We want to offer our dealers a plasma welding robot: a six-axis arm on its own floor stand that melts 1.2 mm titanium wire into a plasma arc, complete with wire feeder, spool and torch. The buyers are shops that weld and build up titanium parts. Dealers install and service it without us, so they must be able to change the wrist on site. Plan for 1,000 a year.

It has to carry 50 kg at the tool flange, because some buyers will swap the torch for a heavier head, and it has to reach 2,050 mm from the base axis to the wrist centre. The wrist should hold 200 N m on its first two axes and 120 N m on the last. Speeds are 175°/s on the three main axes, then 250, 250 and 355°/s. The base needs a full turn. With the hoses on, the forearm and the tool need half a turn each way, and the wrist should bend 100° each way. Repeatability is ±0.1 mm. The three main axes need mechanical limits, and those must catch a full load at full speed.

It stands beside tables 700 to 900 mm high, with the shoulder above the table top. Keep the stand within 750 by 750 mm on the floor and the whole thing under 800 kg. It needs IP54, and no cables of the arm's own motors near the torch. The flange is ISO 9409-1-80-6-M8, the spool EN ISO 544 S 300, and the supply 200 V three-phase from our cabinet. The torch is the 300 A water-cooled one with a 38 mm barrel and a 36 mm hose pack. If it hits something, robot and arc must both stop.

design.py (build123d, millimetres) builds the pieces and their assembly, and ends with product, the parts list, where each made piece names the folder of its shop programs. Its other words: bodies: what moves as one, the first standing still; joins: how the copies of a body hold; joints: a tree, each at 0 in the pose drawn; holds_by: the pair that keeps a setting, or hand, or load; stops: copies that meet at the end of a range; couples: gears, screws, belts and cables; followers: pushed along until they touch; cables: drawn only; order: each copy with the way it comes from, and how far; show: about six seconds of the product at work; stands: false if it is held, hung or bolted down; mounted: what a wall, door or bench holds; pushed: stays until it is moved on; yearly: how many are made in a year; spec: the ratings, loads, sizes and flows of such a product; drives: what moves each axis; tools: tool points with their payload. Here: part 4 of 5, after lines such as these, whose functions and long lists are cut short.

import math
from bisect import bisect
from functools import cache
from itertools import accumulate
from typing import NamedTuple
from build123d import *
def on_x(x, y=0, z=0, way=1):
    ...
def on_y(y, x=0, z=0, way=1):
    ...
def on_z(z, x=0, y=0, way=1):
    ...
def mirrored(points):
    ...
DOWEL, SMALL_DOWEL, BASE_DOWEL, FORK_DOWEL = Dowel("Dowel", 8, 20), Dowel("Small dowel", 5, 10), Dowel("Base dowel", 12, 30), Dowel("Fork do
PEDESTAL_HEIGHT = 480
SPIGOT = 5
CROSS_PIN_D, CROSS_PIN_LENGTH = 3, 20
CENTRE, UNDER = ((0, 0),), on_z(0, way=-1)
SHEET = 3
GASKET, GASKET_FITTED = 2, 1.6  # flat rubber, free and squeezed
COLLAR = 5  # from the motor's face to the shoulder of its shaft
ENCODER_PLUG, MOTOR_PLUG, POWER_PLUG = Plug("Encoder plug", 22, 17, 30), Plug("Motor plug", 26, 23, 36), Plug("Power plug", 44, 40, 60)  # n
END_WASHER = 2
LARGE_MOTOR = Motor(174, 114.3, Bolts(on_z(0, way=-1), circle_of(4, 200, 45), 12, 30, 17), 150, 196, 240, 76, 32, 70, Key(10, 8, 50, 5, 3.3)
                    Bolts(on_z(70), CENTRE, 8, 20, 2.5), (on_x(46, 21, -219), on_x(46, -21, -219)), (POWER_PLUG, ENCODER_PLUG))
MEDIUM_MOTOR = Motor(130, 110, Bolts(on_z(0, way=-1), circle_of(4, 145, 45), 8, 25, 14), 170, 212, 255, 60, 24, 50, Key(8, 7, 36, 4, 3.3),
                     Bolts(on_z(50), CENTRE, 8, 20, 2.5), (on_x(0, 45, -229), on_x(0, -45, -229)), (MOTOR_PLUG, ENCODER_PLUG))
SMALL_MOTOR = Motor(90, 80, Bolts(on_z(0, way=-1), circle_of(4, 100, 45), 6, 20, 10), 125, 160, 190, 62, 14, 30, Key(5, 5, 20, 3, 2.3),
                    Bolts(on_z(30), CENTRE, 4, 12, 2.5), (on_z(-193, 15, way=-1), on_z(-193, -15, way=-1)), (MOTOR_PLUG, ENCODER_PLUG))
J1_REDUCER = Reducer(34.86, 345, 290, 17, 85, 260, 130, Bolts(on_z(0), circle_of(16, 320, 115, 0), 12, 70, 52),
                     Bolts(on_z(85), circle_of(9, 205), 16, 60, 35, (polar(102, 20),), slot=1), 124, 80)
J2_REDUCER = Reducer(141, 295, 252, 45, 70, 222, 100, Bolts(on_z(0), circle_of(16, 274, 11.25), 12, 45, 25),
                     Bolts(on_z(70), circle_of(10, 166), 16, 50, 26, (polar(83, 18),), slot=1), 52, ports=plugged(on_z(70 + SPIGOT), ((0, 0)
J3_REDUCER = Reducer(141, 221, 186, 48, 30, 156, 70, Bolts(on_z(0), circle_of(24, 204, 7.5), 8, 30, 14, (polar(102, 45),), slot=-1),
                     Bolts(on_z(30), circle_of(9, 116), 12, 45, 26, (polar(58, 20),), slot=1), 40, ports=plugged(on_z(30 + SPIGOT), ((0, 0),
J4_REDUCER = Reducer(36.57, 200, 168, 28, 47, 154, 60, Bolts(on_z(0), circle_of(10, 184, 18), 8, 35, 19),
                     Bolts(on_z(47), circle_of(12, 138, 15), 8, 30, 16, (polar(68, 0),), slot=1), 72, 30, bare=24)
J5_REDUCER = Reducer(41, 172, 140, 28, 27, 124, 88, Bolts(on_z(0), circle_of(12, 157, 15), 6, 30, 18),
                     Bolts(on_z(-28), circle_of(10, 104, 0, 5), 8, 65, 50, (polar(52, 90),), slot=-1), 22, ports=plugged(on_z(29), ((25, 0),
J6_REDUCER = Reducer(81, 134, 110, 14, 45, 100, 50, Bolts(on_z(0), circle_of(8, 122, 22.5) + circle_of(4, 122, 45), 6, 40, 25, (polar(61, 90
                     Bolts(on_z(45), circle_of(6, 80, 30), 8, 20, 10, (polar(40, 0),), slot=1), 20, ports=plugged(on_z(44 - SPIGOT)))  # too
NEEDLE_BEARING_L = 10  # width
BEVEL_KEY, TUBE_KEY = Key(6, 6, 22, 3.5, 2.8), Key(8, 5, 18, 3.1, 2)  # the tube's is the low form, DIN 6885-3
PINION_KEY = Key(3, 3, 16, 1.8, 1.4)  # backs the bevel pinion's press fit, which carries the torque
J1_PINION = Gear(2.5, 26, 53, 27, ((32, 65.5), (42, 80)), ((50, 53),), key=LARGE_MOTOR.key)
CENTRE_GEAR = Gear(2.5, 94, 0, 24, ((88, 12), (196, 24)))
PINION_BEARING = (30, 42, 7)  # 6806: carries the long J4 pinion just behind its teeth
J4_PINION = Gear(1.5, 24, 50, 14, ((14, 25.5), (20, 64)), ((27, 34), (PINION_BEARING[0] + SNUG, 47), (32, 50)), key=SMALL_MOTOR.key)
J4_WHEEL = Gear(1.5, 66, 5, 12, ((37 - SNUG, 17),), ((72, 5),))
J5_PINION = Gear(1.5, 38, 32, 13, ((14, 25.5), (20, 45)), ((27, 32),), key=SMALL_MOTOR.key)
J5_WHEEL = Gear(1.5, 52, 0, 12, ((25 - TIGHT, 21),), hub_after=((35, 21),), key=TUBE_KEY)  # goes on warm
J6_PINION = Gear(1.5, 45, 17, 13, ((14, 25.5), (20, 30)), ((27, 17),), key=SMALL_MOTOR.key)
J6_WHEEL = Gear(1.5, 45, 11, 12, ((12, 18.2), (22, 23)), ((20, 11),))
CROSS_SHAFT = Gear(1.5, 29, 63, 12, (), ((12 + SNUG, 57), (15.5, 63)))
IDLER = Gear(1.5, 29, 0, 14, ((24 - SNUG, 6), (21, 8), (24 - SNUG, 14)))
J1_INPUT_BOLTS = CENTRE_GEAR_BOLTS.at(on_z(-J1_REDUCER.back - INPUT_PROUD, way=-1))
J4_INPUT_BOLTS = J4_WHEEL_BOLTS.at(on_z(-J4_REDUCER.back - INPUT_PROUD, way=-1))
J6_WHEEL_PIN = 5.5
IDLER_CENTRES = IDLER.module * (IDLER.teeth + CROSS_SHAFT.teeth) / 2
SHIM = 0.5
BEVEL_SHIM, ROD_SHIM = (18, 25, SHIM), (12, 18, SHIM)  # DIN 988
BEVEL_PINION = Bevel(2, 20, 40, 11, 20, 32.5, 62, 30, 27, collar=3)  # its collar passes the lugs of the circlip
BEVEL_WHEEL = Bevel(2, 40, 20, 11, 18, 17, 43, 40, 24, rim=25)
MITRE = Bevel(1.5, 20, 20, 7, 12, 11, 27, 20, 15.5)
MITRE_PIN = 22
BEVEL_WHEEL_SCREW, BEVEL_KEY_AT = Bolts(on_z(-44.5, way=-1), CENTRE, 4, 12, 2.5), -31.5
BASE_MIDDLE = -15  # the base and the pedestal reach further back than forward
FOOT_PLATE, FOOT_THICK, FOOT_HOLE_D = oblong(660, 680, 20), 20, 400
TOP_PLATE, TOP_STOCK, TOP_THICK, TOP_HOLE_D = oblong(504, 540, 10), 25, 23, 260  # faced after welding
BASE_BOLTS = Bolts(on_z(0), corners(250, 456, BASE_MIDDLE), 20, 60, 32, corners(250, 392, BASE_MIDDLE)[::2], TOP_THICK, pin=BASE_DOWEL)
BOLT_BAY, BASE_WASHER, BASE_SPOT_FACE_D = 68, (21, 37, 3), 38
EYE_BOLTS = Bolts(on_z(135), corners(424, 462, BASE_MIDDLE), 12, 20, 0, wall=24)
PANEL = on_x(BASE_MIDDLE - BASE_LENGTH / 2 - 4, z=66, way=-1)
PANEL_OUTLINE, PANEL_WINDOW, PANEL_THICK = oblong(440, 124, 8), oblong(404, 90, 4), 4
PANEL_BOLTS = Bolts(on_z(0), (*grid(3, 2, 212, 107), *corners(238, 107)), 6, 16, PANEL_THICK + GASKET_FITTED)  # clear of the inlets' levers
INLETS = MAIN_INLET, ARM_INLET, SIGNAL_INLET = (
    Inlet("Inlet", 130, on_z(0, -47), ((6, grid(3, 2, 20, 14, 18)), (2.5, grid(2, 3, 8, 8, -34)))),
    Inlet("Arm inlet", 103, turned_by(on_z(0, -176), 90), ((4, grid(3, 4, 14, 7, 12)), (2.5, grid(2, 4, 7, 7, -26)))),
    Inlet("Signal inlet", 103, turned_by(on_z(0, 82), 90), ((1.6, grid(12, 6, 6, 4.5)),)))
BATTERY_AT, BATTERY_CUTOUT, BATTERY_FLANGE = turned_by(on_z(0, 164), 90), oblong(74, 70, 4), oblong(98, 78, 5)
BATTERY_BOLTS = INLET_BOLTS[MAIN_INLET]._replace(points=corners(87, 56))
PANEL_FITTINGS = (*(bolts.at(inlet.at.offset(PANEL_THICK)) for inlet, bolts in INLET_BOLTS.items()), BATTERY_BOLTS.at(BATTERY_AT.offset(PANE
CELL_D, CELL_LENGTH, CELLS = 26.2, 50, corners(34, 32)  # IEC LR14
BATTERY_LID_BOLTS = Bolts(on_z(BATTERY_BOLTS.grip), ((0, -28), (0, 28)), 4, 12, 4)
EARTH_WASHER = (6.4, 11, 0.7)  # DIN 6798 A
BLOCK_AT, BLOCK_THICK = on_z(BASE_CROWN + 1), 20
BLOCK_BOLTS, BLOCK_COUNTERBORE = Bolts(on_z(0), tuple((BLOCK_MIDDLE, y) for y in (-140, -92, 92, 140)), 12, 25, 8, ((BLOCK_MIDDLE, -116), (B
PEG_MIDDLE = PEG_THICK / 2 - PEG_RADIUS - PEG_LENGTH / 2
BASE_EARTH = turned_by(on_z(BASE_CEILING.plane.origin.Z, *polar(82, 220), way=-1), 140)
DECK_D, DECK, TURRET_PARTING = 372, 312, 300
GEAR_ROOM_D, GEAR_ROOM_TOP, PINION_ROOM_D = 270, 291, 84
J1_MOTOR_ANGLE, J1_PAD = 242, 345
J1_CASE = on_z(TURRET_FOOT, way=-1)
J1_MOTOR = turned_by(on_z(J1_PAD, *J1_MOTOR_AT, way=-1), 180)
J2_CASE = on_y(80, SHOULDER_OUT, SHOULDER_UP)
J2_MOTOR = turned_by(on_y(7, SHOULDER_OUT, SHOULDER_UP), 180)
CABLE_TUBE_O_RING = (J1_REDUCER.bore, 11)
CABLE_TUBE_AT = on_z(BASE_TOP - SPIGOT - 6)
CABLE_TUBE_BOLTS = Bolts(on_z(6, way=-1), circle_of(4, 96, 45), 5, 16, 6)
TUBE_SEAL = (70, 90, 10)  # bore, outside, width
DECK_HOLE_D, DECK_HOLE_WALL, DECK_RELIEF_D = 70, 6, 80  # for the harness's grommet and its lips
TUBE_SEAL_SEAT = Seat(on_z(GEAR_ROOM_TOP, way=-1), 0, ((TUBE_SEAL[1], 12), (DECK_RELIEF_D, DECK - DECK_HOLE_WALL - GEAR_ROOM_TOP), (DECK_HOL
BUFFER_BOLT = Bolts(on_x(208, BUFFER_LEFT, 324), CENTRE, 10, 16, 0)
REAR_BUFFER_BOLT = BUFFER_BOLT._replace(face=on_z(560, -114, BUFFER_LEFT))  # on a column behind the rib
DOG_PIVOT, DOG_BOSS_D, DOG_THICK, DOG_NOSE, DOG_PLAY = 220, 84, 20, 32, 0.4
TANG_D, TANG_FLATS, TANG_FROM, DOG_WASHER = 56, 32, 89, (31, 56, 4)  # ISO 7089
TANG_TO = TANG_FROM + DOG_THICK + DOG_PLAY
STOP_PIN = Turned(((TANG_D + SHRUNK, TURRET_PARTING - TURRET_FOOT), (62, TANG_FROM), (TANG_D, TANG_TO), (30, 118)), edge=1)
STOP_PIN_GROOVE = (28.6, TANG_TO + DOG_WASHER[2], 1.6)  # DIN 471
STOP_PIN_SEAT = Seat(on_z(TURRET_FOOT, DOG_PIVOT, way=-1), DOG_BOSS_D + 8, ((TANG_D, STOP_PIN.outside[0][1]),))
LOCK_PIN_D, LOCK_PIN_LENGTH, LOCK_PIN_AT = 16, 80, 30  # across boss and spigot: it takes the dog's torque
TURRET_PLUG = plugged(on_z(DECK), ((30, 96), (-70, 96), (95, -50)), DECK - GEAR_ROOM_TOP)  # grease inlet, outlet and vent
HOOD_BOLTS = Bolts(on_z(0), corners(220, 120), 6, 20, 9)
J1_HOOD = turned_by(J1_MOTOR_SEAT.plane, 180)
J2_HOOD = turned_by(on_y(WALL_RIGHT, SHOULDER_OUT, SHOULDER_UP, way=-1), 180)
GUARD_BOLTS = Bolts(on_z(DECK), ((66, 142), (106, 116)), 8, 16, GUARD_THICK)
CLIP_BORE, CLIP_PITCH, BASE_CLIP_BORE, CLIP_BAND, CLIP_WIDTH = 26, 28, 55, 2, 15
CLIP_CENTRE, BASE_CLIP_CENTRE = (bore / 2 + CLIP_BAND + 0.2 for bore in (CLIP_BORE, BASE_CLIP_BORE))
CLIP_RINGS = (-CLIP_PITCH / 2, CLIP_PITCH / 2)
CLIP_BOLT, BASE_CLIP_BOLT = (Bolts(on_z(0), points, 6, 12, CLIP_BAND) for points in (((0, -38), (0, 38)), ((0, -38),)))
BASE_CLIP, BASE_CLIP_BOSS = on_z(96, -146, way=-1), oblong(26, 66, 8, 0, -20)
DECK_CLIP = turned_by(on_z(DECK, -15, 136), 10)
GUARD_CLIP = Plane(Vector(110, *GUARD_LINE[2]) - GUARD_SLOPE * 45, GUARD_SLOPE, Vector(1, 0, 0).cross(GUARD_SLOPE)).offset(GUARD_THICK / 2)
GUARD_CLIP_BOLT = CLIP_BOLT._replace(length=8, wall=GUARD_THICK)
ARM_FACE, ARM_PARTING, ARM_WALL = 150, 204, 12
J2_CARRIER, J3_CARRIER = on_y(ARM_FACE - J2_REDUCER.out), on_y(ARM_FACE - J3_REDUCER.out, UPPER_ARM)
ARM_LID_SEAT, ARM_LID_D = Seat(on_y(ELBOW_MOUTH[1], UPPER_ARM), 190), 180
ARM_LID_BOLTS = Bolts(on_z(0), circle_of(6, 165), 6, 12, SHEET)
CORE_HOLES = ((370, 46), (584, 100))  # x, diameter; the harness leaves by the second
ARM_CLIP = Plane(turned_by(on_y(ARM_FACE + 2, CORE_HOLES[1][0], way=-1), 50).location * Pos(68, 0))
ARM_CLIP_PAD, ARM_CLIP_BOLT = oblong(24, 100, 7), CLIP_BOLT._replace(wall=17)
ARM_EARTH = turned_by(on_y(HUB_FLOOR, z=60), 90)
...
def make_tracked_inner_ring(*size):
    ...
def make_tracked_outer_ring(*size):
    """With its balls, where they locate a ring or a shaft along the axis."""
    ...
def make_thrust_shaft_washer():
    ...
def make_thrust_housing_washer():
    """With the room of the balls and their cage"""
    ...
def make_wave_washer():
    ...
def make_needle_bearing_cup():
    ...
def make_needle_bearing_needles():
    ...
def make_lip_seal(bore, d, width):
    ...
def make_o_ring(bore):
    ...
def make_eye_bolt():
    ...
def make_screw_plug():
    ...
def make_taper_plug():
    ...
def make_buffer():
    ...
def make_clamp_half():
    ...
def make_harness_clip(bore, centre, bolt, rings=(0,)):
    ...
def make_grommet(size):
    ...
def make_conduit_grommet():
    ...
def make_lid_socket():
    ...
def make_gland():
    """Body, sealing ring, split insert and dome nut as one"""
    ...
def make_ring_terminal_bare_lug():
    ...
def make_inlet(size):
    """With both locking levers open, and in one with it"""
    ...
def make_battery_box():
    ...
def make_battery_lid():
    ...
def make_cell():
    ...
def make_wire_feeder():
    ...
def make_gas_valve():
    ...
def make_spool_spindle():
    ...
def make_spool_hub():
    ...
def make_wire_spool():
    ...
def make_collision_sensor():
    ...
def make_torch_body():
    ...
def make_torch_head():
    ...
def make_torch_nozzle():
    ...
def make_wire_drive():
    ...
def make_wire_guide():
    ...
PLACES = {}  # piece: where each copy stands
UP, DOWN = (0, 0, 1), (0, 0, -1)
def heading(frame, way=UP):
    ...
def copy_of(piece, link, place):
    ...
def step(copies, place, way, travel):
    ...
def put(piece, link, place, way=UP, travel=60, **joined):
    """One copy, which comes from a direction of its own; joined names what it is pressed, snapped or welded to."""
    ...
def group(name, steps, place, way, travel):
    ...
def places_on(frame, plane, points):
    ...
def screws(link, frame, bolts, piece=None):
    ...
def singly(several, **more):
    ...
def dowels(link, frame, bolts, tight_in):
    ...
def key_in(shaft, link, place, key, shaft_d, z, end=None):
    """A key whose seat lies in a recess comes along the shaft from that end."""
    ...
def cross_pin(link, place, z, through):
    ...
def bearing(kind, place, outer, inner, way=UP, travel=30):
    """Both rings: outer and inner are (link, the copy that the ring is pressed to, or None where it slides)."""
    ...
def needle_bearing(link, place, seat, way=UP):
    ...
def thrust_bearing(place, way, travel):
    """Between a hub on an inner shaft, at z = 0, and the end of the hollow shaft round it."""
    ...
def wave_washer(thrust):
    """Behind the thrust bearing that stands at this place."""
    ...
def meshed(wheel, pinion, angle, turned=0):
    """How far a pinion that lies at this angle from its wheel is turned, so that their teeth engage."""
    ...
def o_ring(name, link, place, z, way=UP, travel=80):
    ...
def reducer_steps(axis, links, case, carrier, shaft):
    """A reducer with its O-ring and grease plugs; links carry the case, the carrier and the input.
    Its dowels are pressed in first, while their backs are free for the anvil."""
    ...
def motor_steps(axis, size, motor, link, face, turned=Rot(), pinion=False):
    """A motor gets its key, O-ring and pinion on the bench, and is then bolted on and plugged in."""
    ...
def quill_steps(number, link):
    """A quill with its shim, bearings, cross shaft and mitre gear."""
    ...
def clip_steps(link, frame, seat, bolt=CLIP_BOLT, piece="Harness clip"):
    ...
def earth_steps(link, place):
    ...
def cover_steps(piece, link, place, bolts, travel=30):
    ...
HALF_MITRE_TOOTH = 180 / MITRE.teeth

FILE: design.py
PEDESTAL_AT = BASE_FRAME * Pos(BASE_MIDDLE, 0, -PEDESTAL_HEIGHT)
PANEL_GASKET_AT, BARREL_GASKET_AT, REAR_GASKET_AT = BASE_FRAME * PANEL.location, ELBOW_FRAME * BARREL_LID_SEAT.plane.location, ELBOW_FRAME * REAR_LID.location
PANEL_AT, BARREL_LID_AT, REAR_LID_AT = (gasket * Pos(0, 0, GASKET_FITTED) for gasket in (PANEL_GASKET_AT, BARREL_GASKET_AT, REAR_GASKET_AT))
BASE_EARTH_AT, ARM_EARTH_AT, CABLE_TUBE_FRAME = BASE_FRAME * BASE_EARTH.location, ARM_FRAME * ARM_EARTH.location, BASE_FRAME * CABLE_TUBE_AT.location
STOP_PIN_AT, STOP_AT, ELBOW_STOP_FRAME = (frame * seat.plane.offset(-pin.outside[0][1]).location for frame, seat, pin in (
    (TURRET_FRAME, STOP_PIN_SEAT, STOP_PIN), (ARM_FRAME, STOP_SEAT, STOP), (ARM_FRAME, ELBOW_STOP_SEAT, ELBOW_STOP)))
DOG_AT, BLOCK_FRAME = STOP_PIN_AT * Pos(0, 0, TANG_TO - DOG_THICK), BASE_FRAME * BLOCK_AT.location
BATTERY_BOX_AT = PANEL_AT * BATTERY_AT.offset(PANEL_THICK).location
LID_SOCKET_FRAME = REAR_LID_AT * Pos(*LID_SOCKET_AT, SHEET - LID_SOCKET.outside[0][1])
J1_AT, J2_AT, J3_AT = TURRET_FRAME * J1_CASE.location, TURRET_FRAME * J2_CASE.location, ELBOW_FRAME * J3_CASE.location
J4_AT, J5_AT, J6_AT = CASE_FRAME * J4_SEAT.plane.location, FORK_FRAME * J5_CASE.location, FORK_FRAME * J6_CASE.location
J1_MOTOR_FACE, J2_MOTOR_FACE, J3_MOTOR_FACE = TURRET_FRAME * J1_MOTOR.location, TURRET_FRAME * J2_MOTOR.location, ELBOW_FRAME * J3_MOTOR.location
J1_HOOD_AT = TURRET_FRAME * J1_HOOD.location
FOREARM_FRAME = WRIST_FRAME * FOREARM_AT.location
J4_CARRIER_AT, J6_CARRIER_AT = FOREARM_FRAME * Pos(0, 0, -J4_REDUCER.out), TOOL_FRAME * Pos(0, 0, -J6_REDUCER.out)
J5_CARRIER_AT = WRIST_FRAME * J5_CASE.location
J5_INPUT_AT = J5_CARRIER_AT * Rot(0, 0, 180 / BEVEL_WHEEL.teeth)
TUBE_AT, ROD_AT = WRIST_FRAME * on_x(TUBE_REAR).location, WRIST_FRAME * on_x(ROD_REAR).location
SHAFT_AT, MITRE_SHAFT_AT = WRIST_FRAME * on_x(SHAFT_REAR).location, WRIST_FRAME * on_x(MITRE_SHAFT_REAR).location
TUBE_COUPLING_AT, ROD_COUPLING_AT = TUBE_AT * Pos(0, 0, TUBE_LENGTH - TUBE_SPIGOT), ROD_AT * Pos(0, 0, ROD_COUPLING_FROM)
WRIST_APEX = WRIST_FRAME * on_x(0, way=-1).location
SLEEVE_AT = WRIST_FRAME * SLEEVE_FRAME.location
IDLER_PIN_AT = FORK_FRAME * IDLER_SEAT.plane.offset(-IDLER_SEAT.steps[0][1]).location
IDLER_GEAR_AT = FORK_FRAME * on_y(IDLER_AT - 1, IDLER_CENTRES).location * meshed(CROSS_SHAFT, IDLER, 0, HALF_MITRE_TOOTH)
J6_APEX = FORK_FRAME * on_x(CROSS_AT[1]).location
HOSE_CLAMP_AT, HOLDER_AT = CASE_FRAME * HOSE_CLAMP.location, TOOL_FRAME * TORCH_CLAMP.location
VALVE_FRAME = CASE_FRAME * Pos(*VALVE_AT, HOSE_PLATE_TOP)
CHEEK_COVER_AT = FORK_FRAME * on_y(CHEEK_RIM).location
SPOOL_AT, FEEDER_FRAME, WIRE_DRIVE_AT = TURRET_FRAME * SPOOL.location, ELBOW_FRAME * FEEDER_AT.location, TOOL_FRAME * WIRE_DRIVE.location
WIRE_GUIDE_AT = WIRE_DRIVE_AT * WIRE_GUIDE_THREAD.face.location

pedestal = [  # MAG fillet and butt welds
    put("Foot plate", "base", PEDESTAL_AT),
    put("Column half", "base", PEDESTAL_AT * Pos(0, 0, FOOT_THICK), weld="Foot plate-1"),
    put("Column half", "base", PEDESTAL_AT * Pos(0, 0, FOOT_THICK) * Rot(0, 0, 180), (1, 0, 0), 400, weld="Foot plate-1, Column half-1"),
    put("Top plate", "base", PEDESTAL_AT * Pos(0, 0, PEDESTAL_HEIGHT - TOP_THICK), weld="Column half-1, Column half-2"),
    *dowels("base", BASE_FRAME, BASE_BOLTS, "Top plate-1"),
]

waist = [
    put("Turret", "turret", TURRET_FRAME),
    put("Stop pin", "turret", STOP_PIN_AT, press="Turret-1"),
    put("Lock pin", "turret", STOP_PIN_AT * on_y(-LOCK_PIN_LENGTH / 2, z=LOCK_PIN_AT).location, travel=90, press="Turret-1, Stop pin-1"),
    put("Cable tube seal", "turret", TURRET_FRAME * on_z(GEAR_ROOM_TOP + TUBE_SEAL_SEAT.steps[0][1], way=-1).location, travel=80, press="Turret-1"),
    *group("J1 reducer", [
        *reducer_steps("J1", ("turret", "base", "J1 input"), J1_AT, BASE_FRAME * J1_CASE.location, J1_AT),
        put("Centre gear", "J1 input", J1_AT * J1_INPUT_BOLTS.face.location),
        screws("J1 input", J1_AT, J1_INPUT_BOLTS),
        *group("cable tube", [put("Cable tube", "base", CABLE_TUBE_FRAME), o_ring("Cable tube", "base", CABLE_TUBE_FRAME, CABLE_TUBE_O_RING[1], travel=170)], CABLE_TUBE_FRAME, DOWN, 180),
        screws("base", BASE_FRAME, CABLE_TUBE_BOLTS.at(CABLE_TUBE_AT)),
    ], J1_AT, UP, 100),
    screws("turret", J1_AT, J1_REDUCER.case),
    put("Stop dog", "stop dog", DOG_AT),
    put("Washer M30", "turret", STOP_PIN_AT * Pos(0, 0, TANG_TO)),
    put("Circlip 30", "turret", STOP_PIN_AT * Pos(0, 0, STOP_PIN_GROOVE[1] + 0.1), snap="Stop pin-1"),
    *group("base", [
        put("Base", "base", BASE_FRAME),
        *group("stop block", [put("Stop block", "base", BLOCK_FRAME),  # a MAG fillet of 10 runs round the peg
                              put("Stop peg", "base", BLOCK_FRAME * Pos(PEG_MIDDLE, 0, BLOCK_THICK), weld="Stop block-1"),
                              *dowels("base", BLOCK_FRAME, BLOCK_BOLTS, "Stop block-1")], BLOCK_FRAME, UP, 30),
        screws("base", BLOCK_FRAME, BLOCK_BOLTS),
    ], BASE_FRAME, DOWN, 60),
    {**screws("base", BASE_FRAME, J1_REDUCER.carrier.at(J1_CASE)), "travel": 190},
    *clip_steps("base", BASE_FRAME, BASE_CLIP, BASE_CLIP_BOLT, "Base clip"),
    *earth_steps("base", BASE_EARTH_AT),
]

shoulder = [
    step([copy_of("Washer M20", "base", place) for place in places_on(BASE_FRAME, on_z(BASE_BOLTS.grip), BASE_BOLTS.points)], BASE_FRAME, UP, 120),
    *singly(screws("base", BASE_FRAME, BASE_BOLTS._replace(grip=BASE_BOLTS.grip + BASE_WASHER[2])), travel=160),
    screws("base", BASE_FRAME, EYE_BOLTS, "Eye bolt"),
    *(screws("turret", TURRET_FRAME, bolt, "Buffer") for bolt in (BUFFER_BOLT, REAR_BUFFER_BOLT)),
    screws("turret", TURRET_FRAME, TURRET_PLUG, "Taper plug"),
    *motor_steps("J1", "Large", LARGE_MOTOR, "turret", J1_MOTOR_FACE, meshed(CENTRE_GEAR, J1_PINION, 180 - J1_MOTOR_ANGLE), True),
    *group("J2 reducer", reducer_steps("J2", ("turret", "upper arm", "J2 rotor"), J2_AT, ARM_FRAME * J2_CARRIER.location, J2_AT * Rot(0, 0, 180)), J2_AT, UP, 150),
    screws("turret", J2_AT, J2_REDUCER.case),
    *motor_steps("J2", "Large", LARGE_MOTOR, "turret", J2_MOTOR_FACE),
    *group("upper arm", [
        put("Upper arm", "upper arm", ARM_FRAME),
        put("Arm stop", "upper arm", STOP_AT, press="Upper arm-1"),
        *group("elbow stop", [put("Elbow stop", "upper arm", ELBOW_STOP_FRAME, press="Upper arm-1"),
                              put("Stop bush", "upper arm", ARM_FRAME * ELBOW_STOP_SEAT.plane.location, DOWN)], ELBOW_STOP_FRAME, UP, 40),
        screws("upper arm", ARM_FRAME, ARM_PLUG, "Screw plug"),
        put("Harness grommet", "upper arm", ARM_FRAME * on_y(ARM_FACE + 4, CORE_HOLES[1][0]).location, DOWN),
    ], ARM_FRAME, (0, 1, 0), 120),
    {**screws("upper arm", ARM_FRAME, J2_REDUCER.carrier.at(J2_CARRIER)), "travel": 150},
    *earth_steps("upper arm", ARM_EARTH_AT),
    *group("harness guard", [put("Harness guard", "turret", TURRET_FRAME), *clip_steps("turret", TURRET_FRAME, GUARD_CLIP, GUARD_CLIP_BOLT)], TURRET_FRAME, (0, 1, 0), 200),
    screws("turret", TURRET_FRAME, GUARD_BOLTS),
    *clip_steps("turret", TURRET_FRAME, DECK_CLIP),
    *clip_steps("upper arm", ARM_FRAME, ARM_CLIP, ARM_CLIP_BOLT),
]

elbow_joint = [
    put("Elbow", "elbow", ELBOW_FRAME),
    *(screws("elbow", ELBOW_FRAME, plug, "Screw plug") for plug in (*SIDE_PLUGS, KEY_PLUGS)),
    *(screws("elbow", ELBOW_FRAME, screw) for screw in RIGHT_SCREWS),
    *(screws("elbow", ELBOW_FRAME, screw, "Set screw") for screw in LEFT_SCREWS),  # flush, as the harness passes close by
    *group("J3 drive", [
        *reducer_steps("J3", ("elbow", "upper arm", "J3 rotor"), J3_AT, ARM_FRAME * J3_CARRIER.location, J3_AT * Rot(0, 0, -90)),
        *group("motor flange", [put("Motor flange", "elbow", J3_MOTOR_FACE), o_ring("Motor flange", "elbow", J3_MOTOR_FACE, MOTOR_FLANGE_O_RING[1])], J3_MOTOR_FACE, DOWN, 60),
        screws("elbow", J3_MOTOR_FACE, MOTOR_FLANGE_BOLTS),
        *motor_steps("J3", "Medium", MEDIUM_MOTOR, "elbow", J3_MOTOR_FACE),
    ], J3_AT, UP, 340),
    screws("elbow", J3_AT, J3_REDUCER.case),
    *dowels("elbow", CASE_FRAME, CASE_BOLTS, "Elbow-1"),
]

wrist = [
    put("Wrist housing", "forearm", WRIST_FRAME),
    bearing("Support bearing", WRIST_FRAME * on_y(DRUM_LEFT - SUPPORT_SEAT.steps[0][1]).location, ("forearm", "Wrist housing-1"), ("fork", None)),
    put("Quill seal", "forearm", WRIST_FRAME * on_y(DRUM_LEFT - 1, way=-1).location, DOWN, press="Wrist housing-1"),
    *group("fork", [put("Fork", "fork", FORK_FRAME), put("Idler pin", "fork", IDLER_PIN_AT, press="Fork-1")], FORK_FRAME, (1, 0, 0), 200),
    *group("J5 reducer", [
        *reducer_steps("J5", ("fork", "forearm", "J5 input"), J5_AT, J5_CARRIER_AT, J5_INPUT_AT),
        put("Bevel shim", "J5 input", J5_INPUT_AT * Pos(0, 0, BEVEL_WHEEL.back + J5_CASE.origin.Y), DOWN),
        key_in("J5 reducer input-1", "J5 input", J5_INPUT_AT, BEVEL_KEY, BEVEL_WHEEL.bore, BEVEL_KEY_AT, DOWN),
        put("Bevel wheel", "J5 input", J5_INPUT_AT * Pos(0, 0, J5_CASE.origin.Y), DOWN),
        put("Bevel end washer", "J5 input", J5_INPUT_AT * BEVEL_WHEEL_SCREW.face.offset(BEVEL_WHEEL_SCREW.grip - END_WASHER).location),
        screws("J5 input", J5_INPUT_AT, BEVEL_WHEEL_SCREW),
    ], J5_AT, UP, 70),
    screws("fork", J5_AT, J5_REDUCER.case),
    {**screws("forearm", J5_CARRIER_AT, J5_REDUCER.carrier), "travel": 80},
    *quill_steps(1, "first cross shaft"),
    *quill_steps(2, "second cross shaft"),
    *group("idler", [
        put("Idler", "idler", IDLER_GEAR_AT),
        *(bearing("Cross bearing", IDLER_GEAR_AT * Pos(0, 0, z), ("idler", "Idler-1"), ("fork", None), way) for z, way in ((0, DOWN), (IDLER.width - CROSS_BEARING[2], UP))),
    ], IDLER_GEAR_AT, UP, 30),
    put("Circlip 12", "fork", IDLER_PIN_AT * Pos(0, 0, IDLER_PIN_GROOVE[1]), snap="Idler pin-1"),
    put("Cheek cover", "fork", CHEEK_COVER_AT),  # on a bead of flange sealant
    screws("fork", CHEEK_COVER_AT, COVER_BOLTS),
    screws("fork", CHEEK_COVER_AT, COVER_PLUG, "Screw plug"),
    put("J6 shim", "fork", J6_AT * Pos(0, 0, -SHIM), travel=20),
    *group("J6 reducer", [
        *reducer_steps("J6", ("fork", "flange", "J6 input"), J6_AT, J6_CARRIER_AT, J6_AT),
        put("Mitre gear", "J6 input", J6_APEX, DOWN),
        cross_pin("J6 input", J6_APEX, MITRE_PIN, "J6 reducer input-1, Mitre gear-3"),
    ], J6_AT, UP, 60),
    screws("fork", J6_AT, J6_REDUCER.case),
]

wrist_shafts = [
    put("Pinion shaft", "drive tube", SHAFT_AT),
    key_in("Pinion shaft-1", "drive tube", SHAFT_AT, PINION_KEY, BEVEL_PINION.bore, SHAFT_KEY_AT),
    needle_bearing("drive tube", SHAFT_AT, "Pinion shaft-1", DOWN),
    needle_bearing("drive tube", SHAFT_AT * Pos(0, 0, SHAFT_LENGTH - NEEDLE_BEARING_L), "Pinion shaft-1"),
    put("Circlip 25", "drive tube", SHAFT_AT * Pos(0, 0, SHAFT_GROOVE[1] + 0.1), snap="Pinion shaft-1"),
    *group("bearing sleeve", [
        put("Bearing sleeve", "forearm", SLEEVE_AT),
        put("Sleeve shim", "forearm", SLEEVE_AT * Pos(0, 0, SLEEVE.outside[0][1]), travel=130),
        o_ring("Sleeve", "forearm", SLEEVE_AT, SLEEVE_O_RING[1], travel=130),
        put("Tube seal", "forearm", SLEEVE_AT * Pos(0, 0, 1), DOWN, press="Bearing sleeve-1"),
    ], SLEEVE_AT, DOWN, 170),
    o_ring("Coupling", "drive tube", SHAFT_AT, SHAFT_O_RING[1], DOWN),
    *(bearing("Tube bearing", SLEEVE_AT * Pos(0, 0, SLEEVE.inside[2][1] + k * TUBE_BEARING[2]), ("forearm", "Bearing sleeve-1"), ("drive tube", None), travel=60) for k in range(2)),
    put("Bore circlip 37", "forearm", SLEEVE_AT * Pos(0, 0, SLEEVE_GROOVE[1]), snap="Bearing sleeve-1"),
    put("Bevel pinion", "drive tube", WRIST_APEX, DOWN, press="Pinion shaft-1"),
    *group("mitre shaft", [
        put("Mitre shaft", "drive rod", MITRE_SHAFT_AT),
        put("Mitre gear", "drive rod", WRIST_APEX, DOWN),
        cross_pin("drive rod", WRIST_APEX, MITRE_PIN, "Mitre shaft-1, Mitre gear-4"),
        put("Rod shim", "drive rod", WRIST_APEX * Pos(0, 0, MITRE.back), travel=230),
        thrust_bearing(WRIST_APEX * Pos(0, 0, MITRE.back + SHIM), UP, 230),
    ], MITRE_SHAFT_AT, UP, 240),
    thrust_bearing(MITRE_SHAFT_AT * Pos(0, 0, MITRE_SHAFT_THRUST), DOWN, 40),
    wave_washer(MITRE_SHAFT_AT * Pos(0, 0, MITRE_SHAFT_THRUST)),
    put("Rod shim", "drive rod", MITRE_SHAFT_AT * Pos(0, 0, MITRE_SHAFT_THRUST - WAVE_WASHER_GAP - SHIM), DOWN),  # makes up 1 mm with the front one
    put("Circlip 12", "drive rod", MITRE_SHAFT_AT * Pos(0, 0, MITRE_SHAFT_GROOVE[1]), DOWN, snap="Mitre shaft-1"),
]

wrist_unit = [
    *wrist,
    *group("wrist shafts", wrist_shafts, SHAFT_AT, DOWN, 200),
    screws("forearm", SLEEVE_AT, SLEEVE_BOLTS),
    *dowels("forearm", WRIST_FRAME, WRIST_BOLTS, "Wrist housing-1"),
]

forearm_unit = [
    put("Forearm", "forearm", FOREARM_FRAME),
    *group("drive tube", [
        put("Drive tube", "drive tube", TUBE_AT),
        put("Tube coupling", "drive tube", TUBE_COUPLING_AT, press="Drive tube-1"),  # goes on warm
        needle_bearing("drive tube", TUBE_AT, "Drive tube-1", DOWN),
        {**needle_bearing("drive tube", TUBE_AT * Pos(0, 0, TUBE_LENGTH - NEEDLE_BEARING_L), "Drive tube-1"), "travel": 120},
        bearing("Nose bearing", TUBE_COUPLING_AT * Pos(0, 0, TUBE_COUPLING.outside[0][1]), ("forearm", "Forearm-1"), ("drive tube", "Tube coupling-1"), DOWN, 600),
    ], TUBE_AT, UP, 620),
    *group("drive rod", [
        put("Drive rod", "drive rod", ROD_AT),
        thrust_bearing(ROD_COUPLING_AT * UNDER.location, DOWN, 30),
        put("Rod coupling", "drive rod", ROD_COUPLING_AT),
        cross_pin("drive rod", ROD_AT, ROD_PINS[1], "Drive rod-1, Rod coupling-1"),
    ], ROD_AT, UP, 640),
    *group("J4 reducer", [
        *reducer_steps("J4", ("elbow", "forearm", "J4 input"), J4_AT, J4_CARRIER_AT, J4_AT),
        put("Tube seal", "forearm", FOREARM_FRAME * on_z(SPIGOT - 1, way=-1).location, DOWN, press="J4 reducer carrier-1"),
        put("J4 wheel", "J4 input", J4_AT * J4_INPUT_BOLTS.face.location),
        screws("J4 input", J4_AT, J4_INPUT_BOLTS),
    ], J4_AT, DOWN, 170),
    *singly(screws("forearm", J4_CARRIER_AT, J4_REDUCER.carrier)),
    bearing("Tube bearing", CASE_FRAME * Pos(0, 0, TUBE_BEARING_AT), ("J4 input", "J4 wheel-1"), ("drive tube", "Drive tube-1"), DOWN, 70),  # a push fit on the tube
    put("Circlip 25", "drive tube", TUBE_AT * Pos(0, 0, TUBE_GROOVES[1][1]), DOWN, snap="Drive tube-1"),
    key_in("Drive tube-1", "drive tube", TUBE_AT, TUBE_KEY, TUBE_BEARING[0], TUBE_KEY_AT, DOWN),
    put("J5 wheel", "drive tube", CASE_FRAME * Pos(0, 0, J5_WHEEL_AT), DOWN, press="Drive tube-1"),
    put("Circlip 25", "drive tube", TUBE_AT * Pos(0, 0, TUBE_GROOVES[0][1] + 0.1), DOWN, snap="Drive tube-1"),
    thrust_bearing(TUBE_AT * Pos(0, 0, -THRUST_BEARING[2]), DOWN, 40),
    wave_washer(TUBE_AT * Pos(0, 0, -THRUST_BEARING[2])),
    put("J6 wheel", "drive rod", ROD_AT, DOWN),
    cross_pin("drive rod", ROD_AT, J6_WHEEL_PIN, "Drive rod-1, J6 wheel-1"),
    *group("gear case", [put("Gear case", "elbow", CASE_FRAME),
                         put("Pinion support", "elbow", CASE_FRAME * WRIST_MOTORS["J4"].offset(COLLAR).location, DOWN, press="Gear case-1")], CASE_FRAME, DOWN, 120),
    *singly(screws("elbow", J4_AT, J4_REDUCER.case), travel=60),
    *(screws("elbow", CASE_FRAME, plug, "Taper plug") for plug in CASE_PLUGS),
    *(each for axis, wheel, pinion in (("J4", J4_WHEEL, J4_PINION), ("J5", J5_WHEEL, J5_PINION), ("J6", J6_WHEEL, J6_PINION))
      for each in motor_steps(axis, "Small", SMALL_MOTOR, "elbow", CASE_FRAME * WRIST_MOTORS[axis].location, meshed(wheel, pinion, WRIST_MOTOR_ANGLE[axis]), True)),
]

covers = [
    put("Deck grommet", "turret", TURRET_FRAME * Pos(0, 0, DECK - DECK_HOLE_WALL), travel=20),
    put("Panel gasket", "base", PANEL_GASKET_AT),
    *group("connector panel", [
        put("Connector panel", "base", PANEL_AT),
        *(put(inlet.piece, "base", PANEL_AT * inlet.at.offset(PANEL_THICK).location) for inlet in INLETS),
        put("Battery box", "base", BATTERY_BOX_AT),
        *(screws("base", PANEL_AT, bolts) for bolts in PANEL_FITTINGS),
    ], PANEL_AT, UP, 70),
    screws("base", PANEL_GASKET_AT, PANEL_BOLTS),
    *(put("Cell", "base", place) for place in places_on(BATTERY_BOX_AT, on_z(BATTERY_BOLTS.grip - CELL_LENGTH), CELLS[::2])),
    *(put("Cell", "base", place, DOWN) for place in places_on(BATTERY_BOX_AT, on_z(BATTERY_BOLTS.grip, way=-1), mirrored(CELLS[1::2]))),  # in series
    *cover_steps("Battery lid", "base", BATTERY_BOX_AT * BATTERY_LID_BOLTS.face.location, BATTERY_LID_BOLTS._replace(face=Plane.XY)),
    *cover_steps("Motor hood", "turret", TURRET_FRAME * J2_HOOD.location, HOOD_BOLTS, 280),
    {"put": [copy_of("Motor hood", "turret", J1_HOOD_AT)], "path": [heading(J1_HOOD_AT, way) * far for way, far in ((UP, 200), ((1, 0, 0), 40), (UP, 200))]},  # round the J2 plugs
    *singly(screws("turret", J1_HOOD_AT, HOOD_BOLTS)),
    *cover_steps("Arm lid", "upper arm", ARM_FRAME * ARM_LID_SEAT.plane.location, ARM_LID_BOLTS),
    put("Barrel gasket", "elbow", BARREL_GASKET_AT),
    put("Barrel lid", "elbow", BARREL_LID_AT),
    screws("elbow", BARREL_GASKET_AT, BARREL_LID_BOLTS),
    put("Rear gasket", "elbow", REAR_GASKET_AT),
    *group("rear lid", [
        put("Rear lid", "elbow", REAR_LID_AT),
        *(put("Harness gland", "elbow", place) for place in places_on(REAR_LID_AT, on_z(SHEET), GLANDS)),
        *(put("Gland nut", "elbow", place) for place in places_on(REAR_LID_AT, UNDER, GLANDS)),
        put("Sensor socket", "elbow", LID_SOCKET_FRAME),
        put("Socket nut", "elbow", REAR_LID_AT * on_z(0, *LID_SOCKET_AT, way=-1).location),
        put("Sensor plug", "elbow", LID_SOCKET_FRAME * Pos(0, 0, LID_SOCKET.length), travel=12),
    ], REAR_LID_AT, UP, 30),
    screws("elbow", REAR_GASKET_AT, REAR_LID_BOLTS),
]

welding_equipment = [
    *group("feeder", [
        put("Feeder plate", "elbow", ELBOW_FRAME * Pos(0, 0, FEEDER_PAD)),
        put("Wire feeder", "elbow", FEEDER_FRAME),
        screws("elbow", FEEDER_FRAME, FEEDER_BOLTS),
    ], ELBOW_FRAME, UP, 60),
    screws("elbow", ELBOW_FRAME, FEEDER_PLATE_BOLTS),
    *(put("Spacer", "elbow", place, travel=10) for place in places_on(CASE_FRAME, on_z(CASE_BOLTS.grip), HOSE_PLATE_BOLTS.points)),
    *group("hose plate", [
        put("Hose plate", "elbow", CASE_FRAME * Pos(0, 0, HOSE_PLATE_TOP - HOSE_PLATE_THICK)),
        put("Gas valve", "elbow", VALVE_FRAME),
        screws("elbow", VALVE_FRAME, VALVE_BOLTS),
        put("Clamp half", "elbow", HOSE_CLAMP_AT),
        put("Clamp half", "elbow", HOSE_CLAMP_AT * on_z(2 * CLAMP_CENTRE, way=-1).location, DOWN),
        screws("elbow", HOSE_CLAMP_AT, CLAMP_BOLTS),
        *(put("Lock nut M6", "elbow", nut, travel=14) for nut in places_on(HOSE_CLAMP_AT, on_z(-HOSE_PLATE_THICK, way=-1), CLAMP_HOLES)),
    ], CASE_FRAME, (-1, 0, 0), 150),
    screws("elbow", CASE_FRAME, HOSE_PLATE_BOLTS),
    put("Spool bracket", "turret", TURRET_FRAME, (0, -1, 0)),
    screws("turret", TURRET_FRAME, SPOOL_BRACKET_BOLTS),
    put("Spool shell", "turret", SPOOL_AT),
    {"put": [copy_of("Spool spindle", "turret", SPOOL_AT), copy_of("Spool hub", "spool", SPOOL_AT * Pos(0, 0, SPOOL_FROM - SPOOL_HUB.outside[0][1]))],
     "from": heading(SPOOL_AT), "travel": 100},
    screws("turret", SPOOL_AT, SPOOL_HUB_BOLT),
    put("Wire spool", "spool", SPOOL_AT * Pos(0, 0, SPOOL_FROM), travel=130),
    put("Spool retainer", "spool", SPOOL_AT * Pos(0, 0, SPOOL_FROM + SPOOL_WIDTH)),
    put("Spool shell", "turret", SPOOL_AT * Pos(0, 0, 2 * SHELL_DEPTH) * Rot(0, 180, 0), DOWN, 100),
    put("Washer M12", "turret", SPOOL_AT * Pos(0, 0, 2 * SHELL_DEPTH)),
    screws("turret", SPOOL_AT, SPOOL_LID_BOLT),
    put("Conduit grommet", "turret", SPOOL_AT * WIRE_PORT_AT.location, travel=14),
    put("Tool adapter", "flange", TOOL_FRAME * Pos(0, 0, -SPIGOT)),
    {**screws("flange", J6_CARRIER_AT, J6_REDUCER.carrier), "travel": 40},
    *group("sensor", [put("Collision sensor", "flange", TOOL_FRAME), *dowels("flange", TOOL_FRAME, SENSOR_BOLTS, "Collision sensor-1"),
                      *dowels("flange", TOOL_FRAME, TORCH_BRACKET_BOLTS, "Collision sensor-1")], TOOL_FRAME, UP, 60),
    screws("flange", TOOL_FRAME, SENSOR_BOLTS),
    put("Torch bracket", "flange", TOOL_FRAME),
    screws("flange", TOOL_FRAME, TORCH_BRACKET_BOLTS),
    *group("wire drive", [put("Wire drive", "flange", WIRE_DRIVE_AT), *dowels("flange", WIRE_DRIVE_AT, WIRE_DRIVE_BOLTS, "Wire drive-1")], WIRE_DRIVE_AT, UP, 60),
    screws("flange", WIRE_DRIVE_AT, WIRE_DRIVE_BOLTS),
    *group("torch", [
        {"put": [copy_of(f"Torch {part}", "flange", TOOL_FRAME * TORCH_AT.location) for part in ("body", "head", "nozzle")]},
        put("Torch holder", "flange", HOLDER_AT, (0, 1, 0), 140, clamp="Torch body-1"),
        screws("flange", HOLDER_AT, PINCH_BOLT),
        *dowels("flange", HOLDER_AT, HOLDER_BOLTS, "Torch holder-1"),
    ], HOLDER_AT, UP, 120),
    screws("flange", HOLDER_AT, HOLDER_BOLTS),
    *group("wire guide", [put("Wire guide", "flange", WIRE_GUIDE_AT), put("Lock nut M10", "flange", WIRE_GUIDE_AT, DOWN, 20)], WIRE_GUIDE_AT, UP, 12),
]

ORDER = [
    *pedestal,
    *group("waist", waist, BASE_FRAME, UP, 60),
    *shoulder,
    *group("elbow", elbow_joint, J3_AT, DOWN, 60),
    {**screws("upper arm", ARM_FRAME, J3_REDUCER.carrier.at(J3_CARRIER)), "travel": 130},
    *group("forearm", forearm_unit, CASE_FRAME, UP, 250),
    *singly(screws("elbow", CASE_FRAME, CASE_BOLTS._replace(points=CASE_BOLTS.points[2:]))),
    *group("wrist", wrist_unit, SHAFT_AT, UP, 110),
    *({"put": screws("forearm", WRIST_FRAME, WRIST_BOLTS._replace(points=(at,)))["put"],
       "path": [heading(WRIST_APEX) * (WRIST_BOLTS.length + 1), heading(WRIST_APEX, (*at, 0)) * 40]} for at in WRIST_BOLTS.points),
    *covers,
    *welding_equipment,
]


def copies(piece, shape):
    return [place * shape for place in PLACES[piece]]


if __name__ == "__main__":
    assembly = Compound(children=[
        PLACES["Foot plate"][0] * make_foot_plate(),  # Foot plate-1
        *copies("Column half", make_column_half()),  # Column half
        PLACES["Top plate"][0] * make_top_plate(),  # Top plate-1
        *copies("Base dowel", make_pin(BASE_DOWEL.d, BASE_DOWEL.length)),  # Base dowel
        PLACES["Turret"][0] * make_turret(),  # Turret-1
        PLACES["Stop pin"][0] * make_stop_pin(),  # Stop pin-1
        PLACES["Cable tube seal"][0] * make_lip_seal(*TUBE_SEAL),  # Cable tube seal-1
        PLACES["J1 reducer case"][0] * make_reducer_case(J1_REDUCER),  # J1 reducer case-1
        PLACES["J1 reducer carrier"][0] * make_reducer_carrier(J1_REDUCER),  # J1 reducer carrier-1
        PLACES["J1 reducer input"][0] * make_hollow_input(J1_REDUCER, CENTRE_GEAR, J1_INPUT_BOLTS),  # J1 reducer input-1
        PLACES["J1 O-ring"][0] * make_o_ring(O_RINGS["J1 O-ring"]),  # J1 O-ring-1
        PLACES["Centre gear"][0] * make_centre_gear(),  # Centre gear-1
        PLACES["Cable tube"][0] * make_cable_tube(),  # Cable tube-1
        PLACES["Cable tube O-ring"][0] * make_o_ring(O_RINGS["Cable tube O-ring"]),  # Cable tube O-ring-1
        *copies("Dowel", make_pin(DOWEL.d, DOWEL.length)),  # Dowel
        PLACES["Base"][0] * make_base(),  # Base-1
        PLACES["Base clip"][0] * make_harness_clip(BASE_CLIP_BORE, BASE_CLIP_CENTRE, BASE_CLIP_BOLT),  # Base clip-1
        *copies("Earth terminal", make_ring_terminal_bare_lug()),  # Earth terminal
        *copies("Serrated washer", make_ring(*EARTH_WASHER)),  # Serrated washer
        *copies("Washer M20", make_ring(*BASE_WASHER)),  # Washer M20
        *copies("Eye bolt", make_eye_bolt()),  # Eye bolt
        PLACES["Stop dog"][0] * make_stop_dog(),  # Stop dog-1
        PLACES["Lock pin"][0] * make_pin(LOCK_PIN_D, LOCK_PIN_LENGTH),  # Lock pin-1
        PLACES["Washer M30"][0] * make_ring(*DOG_WASHER),  # Washer M30-1
        PLACES["Stop block"][0] * make_stop_block(),  # Stop block-1
        PLACES["Stop peg"][0] * make_stop_peg(),  # Stop peg-1
        *copies("Circlip 30", make_circlip(STOP_PIN_GROOVE[0], 35, 1.5, 5)),  # Circlip 30
        *copies("Buffer", make_buffer()),  # Buffer
        *copies("Screw plug", make_screw_plug()),  # Screw plug
        *copies("Taper plug", make_taper_plug()),  # Taper plug
        *copies("Large motor stator", make_motor_stator(LARGE_MOTOR)),  # Large motor stator
        *copies("Large motor brake", make_motor_brake(LARGE_MOTOR)),  # Large motor brake
        *copies("Large motor encoder", make_motor_encoder(LARGE_MOTOR)),  # Large motor encoder
        *copies("Large motor encoder board", make_encoder_board(LARGE_MOTOR)),  # Large motor encoder board
        *copies("Large motor rotor", make_motor_rotor(LARGE_MOTOR)),  # Large motor rotor
        *copies("Key 10x50", make_key(LARGE_MOTOR.key)),  # Key 10x50
        *copies("Large motor O-ring", make_o_ring(O_RINGS["Large motor O-ring"])),  # Large motor O-ring
        PLACES["J1 pinion"][0] * make_j1_pinion(),  # J1 pinion-1
        PLACES["Large end washer"][0] * make_ring(8.4, 36, END_WASHER),  # Large end washer-1
        *copies("Power plug", make_motor_plug(POWER_PLUG)),  # Power plug
        *copies("Encoder plug", make_motor_plug(ENCODER_PLUG)),  # Encoder plug
        *copies("Motor plug", make_motor_plug(MOTOR_PLUG)),  # Motor plug
        PLACES["J2 reducer case"][0] * make_reducer_case(J2_REDUCER),  # J2 reducer case-1
        PLACES["J2 reducer carrier"][0] * make_reducer_carrier(J2_REDUCER),  # J2 reducer carrier-1
        PLACES["J2 reducer input"][0] * make_keyed_input(J2_REDUCER, LARGE_MOTOR, J2_MOTOR.origin.Y - J2_CASE.origin.Y),  # J2 reducer input-1
        PLACES["J2 O-ring"][0] * make_o_ring(O_RINGS["J2 O-ring"]),  # J2 O-ring-1
        PLACES["Upper arm"][0] * make_upper_arm(),  # Upper arm-1
        PLACES["Arm stop"][0] * make_arm_stop(),  # Arm stop-1
        PLACES["Elbow stop"][0] * make_elbow_stop(),  # Elbow stop-1
        PLACES["Stop bush"][0] * make_ring(*STOP_BUSH),  # Stop bush-1
        PLACES["Harness grommet"][0] * make_grommet(HARNESS_GROMMET),  # Harness grommet-1
        PLACES["Harness guard"][0] * make_harness_guard(),  # Harness guard-1
        *copies("Harness clip", make_harness_clip(CLIP_BORE, CLIP_CENTRE, CLIP_BOLT, CLIP_RINGS)),  # Harness clip
        PLACES["Elbow"][0] * make_elbow(),  # Elbow-1
        *copies("Set screw", make_set_screw(6, 8)),  # Set screw
        PLACES["J3 reducer case"][0] * make_reducer_case(J3_REDUCER),  # J3 reducer case-1
        PLACES["J3 reducer carrier"][0] * make_reducer_carrier(J3_REDUCER),  # J3 reducer carrier-1

        PLACES["J3 reducer input"][0] * make_keyed_input(J3_REDUCER, MEDIUM_MOTOR, J3_MOTOR.origin.Y - J3_CASE.origin.Y),  # J3 reducer input-1
        PLACES["J3 O-ring"][0] * make_o_ring(O_RINGS["J3 O-ring"]),  # J3 O-ring-1
        PLACES["Motor flange"][0] * make_motor_flange(),  # Motor flange-1
        PLACES["Motor flange O-ring"][0] * make_o_ring(O_RINGS["Motor flange O-ring"]),  # Motor flange O-ring-1
        PLACES["Medium motor stator"][0] * make_motor_stator(MEDIUM_MOTOR),  # Medium motor stator-1
        PLACES["Medium motor brake"][0] * make_motor_brake(MEDIUM_MOTOR),  # Medium motor brake-1
        PLACES["Medium motor encoder"][0] * make_motor_encoder(MEDIUM_MOTOR),  # Medium motor encoder-1
        PLACES["Medium motor encoder board"][0] * make_encoder_board(MEDIUM_MOTOR),  # Medium motor encoder board-1
        PLACES["Medium motor rotor"][0] * make_motor_rotor(MEDIUM_MOTOR),  # Medium motor rotor-1
        PLACES["Key 8x36"][0] * make_key(MEDIUM_MOTOR.key),  # Key 8x36-1
        PLACES["Medium motor O-ring"][0] * make_o_ring(O_RINGS["Medium motor O-ring"]),  # Medium motor O-ring-1
        PLACES["Wrist housing"][0] * make_wrist_housing(),  # Wrist housing-1
        PLACES["Support bearing outer ring"][0] * make_outer_ring(*SUPPORT_BEARING),  # Support bearing outer ring-1
        PLACES["Support bearing inner ring"][0] * make_inner_ring(*SUPPORT_BEARING),  # Support bearing inner ring-1
        PLACES["Quill seal"][0] * make_lip_seal(*SUPPORT_BEARING),  # Quill seal-1
        PLACES["Fork"][0] * make_fork(),  # Fork-1
        PLACES["J5 reducer case"][0] * make_reducer_case(J5_REDUCER),  # J5 reducer case-1
        PLACES["J5 reducer carrier"][0] * make_reducer_carrier(J5_REDUCER),  # J5 reducer carrier-1
        PLACES["J5 reducer input"][0] * make_j5_input(),  # J5 reducer input-1
        PLACES["J5 O-ring"][0] * make_o_ring(O_RINGS["J5 O-ring"]),  # J5 O-ring-1
        PLACES["Key 6x22"][0] * make_key(BEVEL_KEY),  # Key 6x22-1
        PLACES["Bevel shim"][0] * make_ring(*BEVEL_SHIM),  # Bevel shim-1
        PLACES["Bevel wheel"][0] * make_bevel_gear(BEVEL_WHEEL, BEVEL_KEY),  # Bevel wheel-1
        PLACES["Bevel end washer"][0] * make_ring(4.3, 22, END_WASHER),  # Bevel end washer-1
        *copies("Small end washer", make_ring(4.3, 18, END_WASHER)),  # Small end washer
        PLACES["Idler pin"][0] * make_idler_pin(),  # Idler pin-1
        *copies("Quill", make_quill()),  # Quill
        *copies("Quill shim", make_quill_shim()),  # Quill shim
        *copies("Quill O-ring", make_o_ring(O_RINGS["Quill O-ring"])),  # Quill O-ring
        *copies("Cross bearing outer ring", make_outer_ring(*CROSS_BEARING)),  # Cross bearing outer ring
        *copies("Cross bearing inner ring", make_inner_ring(*CROSS_BEARING)),  # Cross bearing inner ring
        *copies("Cross shaft", make_cross_shaft()),  # Cross shaft
        *copies("Mitre gear", make_bevel_gear(MITRE)),  # Mitre gear
        *copies("Spring pin", make_pin(CROSS_PIN_D, CROSS_PIN_LENGTH)),  # Spring pin
        PLACES["Idler"][0] * make_idler(),  # Idler-1
        *copies("Needle bearing cup", make_needle_bearing_cup()),  # Needle bearing cup
        *copies("Needle bearing needles", make_needle_bearing_needles()),  # Needle bearing needles
        *copies("Circlip 12", make_circlip(IDLER_PIN_GROOVE[0], 15, 1, 3.3)),  # Circlip 12
        PLACES["Cheek cover"][0] * make_cheek_cover(),  # Cheek cover-1
        PLACES["Fork dowel"][0] * make_pin(FORK_DOWEL.d, FORK_DOWEL.length),  # Fork dowel-1
        PLACES["J6 shim"][0] * make_j6_shim(),  # J6 shim-1
        PLACES["J6 reducer case"][0] * make_reducer_case(J6_REDUCER),  # J6 reducer case-1
        PLACES["J6 reducer carrier"][0] * make_reducer_carrier(J6_REDUCER),  # J6 reducer carrier-1
        PLACES["J6 reducer input"][0] * make_j6_input(),  # J6 reducer input-1
        PLACES["J6 O-ring"][0] * make_o_ring(O_RINGS["J6 O-ring"]),  # J6 O-ring-1
        PLACES["Pinion shaft"][0] * make_pinion_shaft(),  # Pinion shaft-1
        PLACES["Drive tube"][0] * make_drive_tube(),  # Drive tube-1
        *copies("Circlip 25", make_circlip(TUBE_GROOVES[0][0], 29, 1.2, 4.4)),  # Circlip 25
        PLACES["Bearing sleeve"][0] * make_bearing_sleeve(),  # Bearing sleeve-1
        PLACES["Sleeve O-ring"][0] * make_o_ring(O_RINGS["Sleeve O-ring"]),  # Sleeve O-ring-1
        *copies("Tube seal", make_lip_seal(*SLEEVE_SEAL)),  # Tube seal
        *copies("Tube bearing outer ring", make_tracked_outer_ring(*TUBE_BEARING)),  # Tube bearing outer ring
        *copies("Tube bearing inner ring", make_tracked_inner_ring(*TUBE_BEARING)),  # Tube bearing inner ring
        PLACES["Bore circlip 37"][0] * make_circlip(SLEEVE_GROOVE[0], 32, 1.5, 5.5),  # Bore circlip 37-1
        PLACES["Key 3x16"][0] * make_key(PINION_KEY),  # Key 3x16-1
        PLACES["Key 8x18"][0] * make_key(TUBE_KEY),  # Key 8x18-1
        PLACES["Bevel pinion"][0] * make_bevel_gear(BEVEL_PINION, PINION_KEY),  # Bevel pinion-1
        PLACES["Drive rod"][0] * make_drive_rod(),  # Drive rod-1
        PLACES["Mitre shaft"][0] * make_mitre_shaft(),  # Mitre shaft-1
        *copies("Rod shim", make_ring(*ROD_SHIM)),  # Rod shim
        PLACES["Sleeve shim"][0] * make_sleeve_shim(),  # Sleeve shim-1
        PLACES["Coupling O-ring"][0] * make_o_ring(O_RINGS["Coupling O-ring"]),  # Coupling O-ring-1
        PLACES["Tube coupling"][0] * make_tube_coupling(),  # Tube coupling-1
        PLACES["Rod coupling"][0] * make_rod_coupling(),  # Rod coupling-1
        PLACES["Nose bearing outer ring"][0] * make_outer_ring(*NOSE_BEARING),  # Nose bearing outer ring-1
        PLACES["Nose bearing inner ring"][0] * make_inner_ring(*NOSE_BEARING),  # Nose bearing inner ring-1
        *copies("Thrust bearing shaft washer", make_thrust_shaft_washer()),  # Thrust bearing shaft washer
        *copies("Thrust bearing housing washer", make_thrust_housing_washer()),  # Thrust bearing housing washer
        *copies("Wave washer", make_wave_washer()),  # Wave washer
        PLACES["Forearm"][0] * make_forearm(),  # Forearm-1
        PLACES["J4 reducer case"][0] * make_reducer_case(J4_REDUCER),  # J4 reducer case-1
        PLACES["J4 reducer carrier"][0] * make_reducer_carrier(J4_REDUCER),  # J4 reducer carrier-1
        PLACES["J4 reducer input"][0] * make_hollow_input(J4_REDUCER, J4_WHEEL, J4_INPUT_BOLTS),  # J4 reducer input-1
        PLACES["J4 O-ring"][0] * make_o_ring(O_RINGS["J4 O-ring"]),  # J4 O-ring-1
        PLACES["J4 wheel"][0] * make_j4_wheel(),  # J4 wheel-1
        PLACES["J5 wheel"][0] * make_j5_wheel(),  # J5 wheel-1
        PLACES["J6 wheel"][0] * make_j6_wheel(),  # J6 wheel-1
        PLACES["Gear case"][0] * make_gear_case(),  # Gear case-1
        PLACES["Pinion support"][0] * make_pinion_support(),  # Pinion support-1
        *copies("Small motor stator", make_motor_stator(SMALL_MOTOR)),  # Small motor stator
        *copies("Small motor brake", make_motor_brake(SMALL_MOTOR)),  # Small motor brake
        *copies("Small motor encoder", make_motor_encoder(SMALL_MOTOR)),  # Small motor encoder
        *copies("Small motor encoder board", make_encoder_board(SMALL_MOTOR)),  # Small motor encoder board
        *copies("Small motor rotor", make_motor_rotor(SMALL_MOTOR)),  # Small motor rotor
        *copies("Key 5x20", make_key(SMALL_MOTOR.key)),  # Key 5x20
        *copies("Small motor O-ring", make_o_ring(O_RINGS["Small motor O-ring"])),  # Small motor O-ring
        PLACES["J4 pinion"][0] * make_j4_pinion(),  # J4 pinion-1
        PLACES["Pinion bearing outer ring"][0] * make_tracked_outer_ring(*PINION_BEARING),  # Pinion bearing outer ring-1
        PLACES["Pinion bearing inner ring"][0] * make_tracked_inner_ring(*PINION_BEARING),  # Pinion bearing inner ring-1
        PLACES["J5 pinion"][0] * make_j5_pinion(),  # J5 pinion-1
        PLACES["J6 pinion"][0] * make_j6_pinion(),  # J6 pinion-1
        PLACES["Deck grommet"][0] * make_grommet(DECK_GROMMET),  # Deck grommet-1
        PLACES["Panel gasket"][0] * make_panel_gasket(),  # Panel gasket-1
        PLACES["Connector panel"][0] * make_connector_panel(),  # Connector panel-1
        PLACES["Inlet"][0] * make_inlet(MAIN_INLET),  # Inlet-1
        PLACES["Arm inlet"][0] * make_inlet(ARM_INLET),  # Arm inlet-1
        PLACES["Signal inlet"][0] * make_inlet(SIGNAL_INLET),  # Signal inlet-1
        PLACES["Battery box"][0] * make_battery_box(),  # Battery box-1
        *copies("Cell", make_cell()),  # Cell
        PLACES["Battery lid"][0] * make_battery_lid(),  # Battery lid-1
        *copies("Motor hood", make_motor_hood()),  # Motor hood
        PLACES["Arm lid"][0] * make_arm_lid(),  # Arm lid-1
        PLACES["Barrel gasket"][0] * make_barrel_gasket(),  # Barrel gasket-1
        PLACES["Barrel lid"][0] * make_barrel_lid(),  # Barrel lid-1
        PLACES["Rear gasket"][0] * make_rear_gasket(),  # Rear gasket-1
        PLACES["Rear lid"][0] * make_rear_lid(),  # Rear lid-1
        *copies("Harness gland", make_gland()),  # Harness gland
        *copies("Gland nut", make_thin_nut(GLAND_THREAD, *GLAND_NUT)),  # Gland nut
        PLACES["Sensor socket"][0] * make_lid_socket(),  # Sensor socket-1
        PLACES["Socket nut"][0] * make_thin_nut(LID_SOCKET.outside[0][0], *LID_SOCKET_NUT),  # Socket nut-1
        PLACES["Sensor plug"][0] * make_motor_plug(SENSOR_PLUG),  # Sensor plug-1
        PLACES["Feeder plate"][0] * make_feeder_plate(),  # Feeder plate-1
        PLACES["Wire feeder"][0] * make_wire_feeder(),  # Wire feeder-1
        *copies("Spacer", make_ring(*SPACER)),  # Spacer
        PLACES["Hose plate"][0] * make_hose_plate(),  # Hose plate-1
        PLACES["Gas valve"][0] * make_gas_valve(),  # Gas valve-1
        *copies("Clamp half", make_clamp_half()),  # Clamp half
        *copies("Lock nut M6", make_nut()),  # Lock nut M6
        PLACES["Spool bracket"][0] * make_spool_bracket(),  # Spool bracket-1
        *copies("Spool shell", make_spool_shell()),  # Spool shell
        PLACES["Spool spindle"][0] * make_spool_spindle(),  # Spool spindle-1
        PLACES["Spool hub"][0] * make_spool_hub(),  # Spool hub-1
        PLACES["Wire spool"][0] * make_wire_spool(),  # Wire spool-1
        PLACES["Spool retainer"][0] * make_ring(*SPOOL_RETAINER),  # Spool retainer-1
        PLACES["Washer M12"][0] * make_ring(*SPOOL_WASHER),  # Washer M12-1
        PLACES["Conduit grommet"][0] * make_conduit_grommet(),  # Conduit grommet-1
        PLACES["Tool adapter"][0] * make_tool_adapter(),  # Tool adapter-1
        *copies("Small dowel", make_pin(SMALL_DOWEL.d, SMALL_DOWEL.length)),  # Small dowel
        PLACES["Collision sensor"][0] * make_collision_sensor(),  # Collision sensor-1
        PLACES["Torch bracket"][0] * make_torch_bracket(),  # Torch bracket-1
        PLACES["Wire drive"][0] * make_wire_drive(),  # Wire drive-1
        PLACES["Torch body"][0] * make_torch_body(),  # Torch body-1
        PLACES["Torch head"][0] * make_torch_head(),  # Torch head-1
        PLACES["Torch nozzle"][0] * make_torch_nozzle(),  # Torch nozzle-1
        PLACES["Torch holder"][0] * make_torch_holder(),  # Torch holder-1
        PLACES["Wire guide"][0] * make_wire_guide(),  # Wire guide-1
        PLACES["Lock nut M10"][0] * make_thin_nut(WIRE_GUIDE_THREAD.d, *WIRE_GUIDE_NUT),  # Lock nut M10-1
        *copies("Screw M4x8", make_screw(4, 8)),  # Screw M4x8
        *copies("Screw M4x12", make_screw(4, 12)),  # Screw M4x12
        *copies("Screw M4x16", make_screw(4, 16)),  # Screw M4x16
        *copies("Screw M5x16", make_screw(5, 16)),  # Screw M5x16
        PLACES["Screw M5x20"][0] * make_screw(5, 20),  # Screw M5x20-1
        *copies("Screw M5x25", make_screw(5, 25)),  # Screw M5x25
        *copies("Screw M6x8", make_screw(6, 8)),  # Screw M6x8
        *copies("Screw M6x12", make_screw(6, 12)),  # Screw M6x12
        *copies("Screw M6x16", make_screw(6, 16)),  # Screw M6x16
        *copies("Screw M6x20", make_screw(6, 20)),  # Screw M6x20
        *copies("Screw M6x30", make_screw(6, 30)),  # Screw M6x30
        *copies("Screw M6x40", make_screw(6, 40)),  # Screw M6x40
        *copies("Screw M6x65", make_screw(6, 65)),  # Screw M6x65
        *copies("Screw M8x16", make_screw(8, 16)),  # Screw M8x16
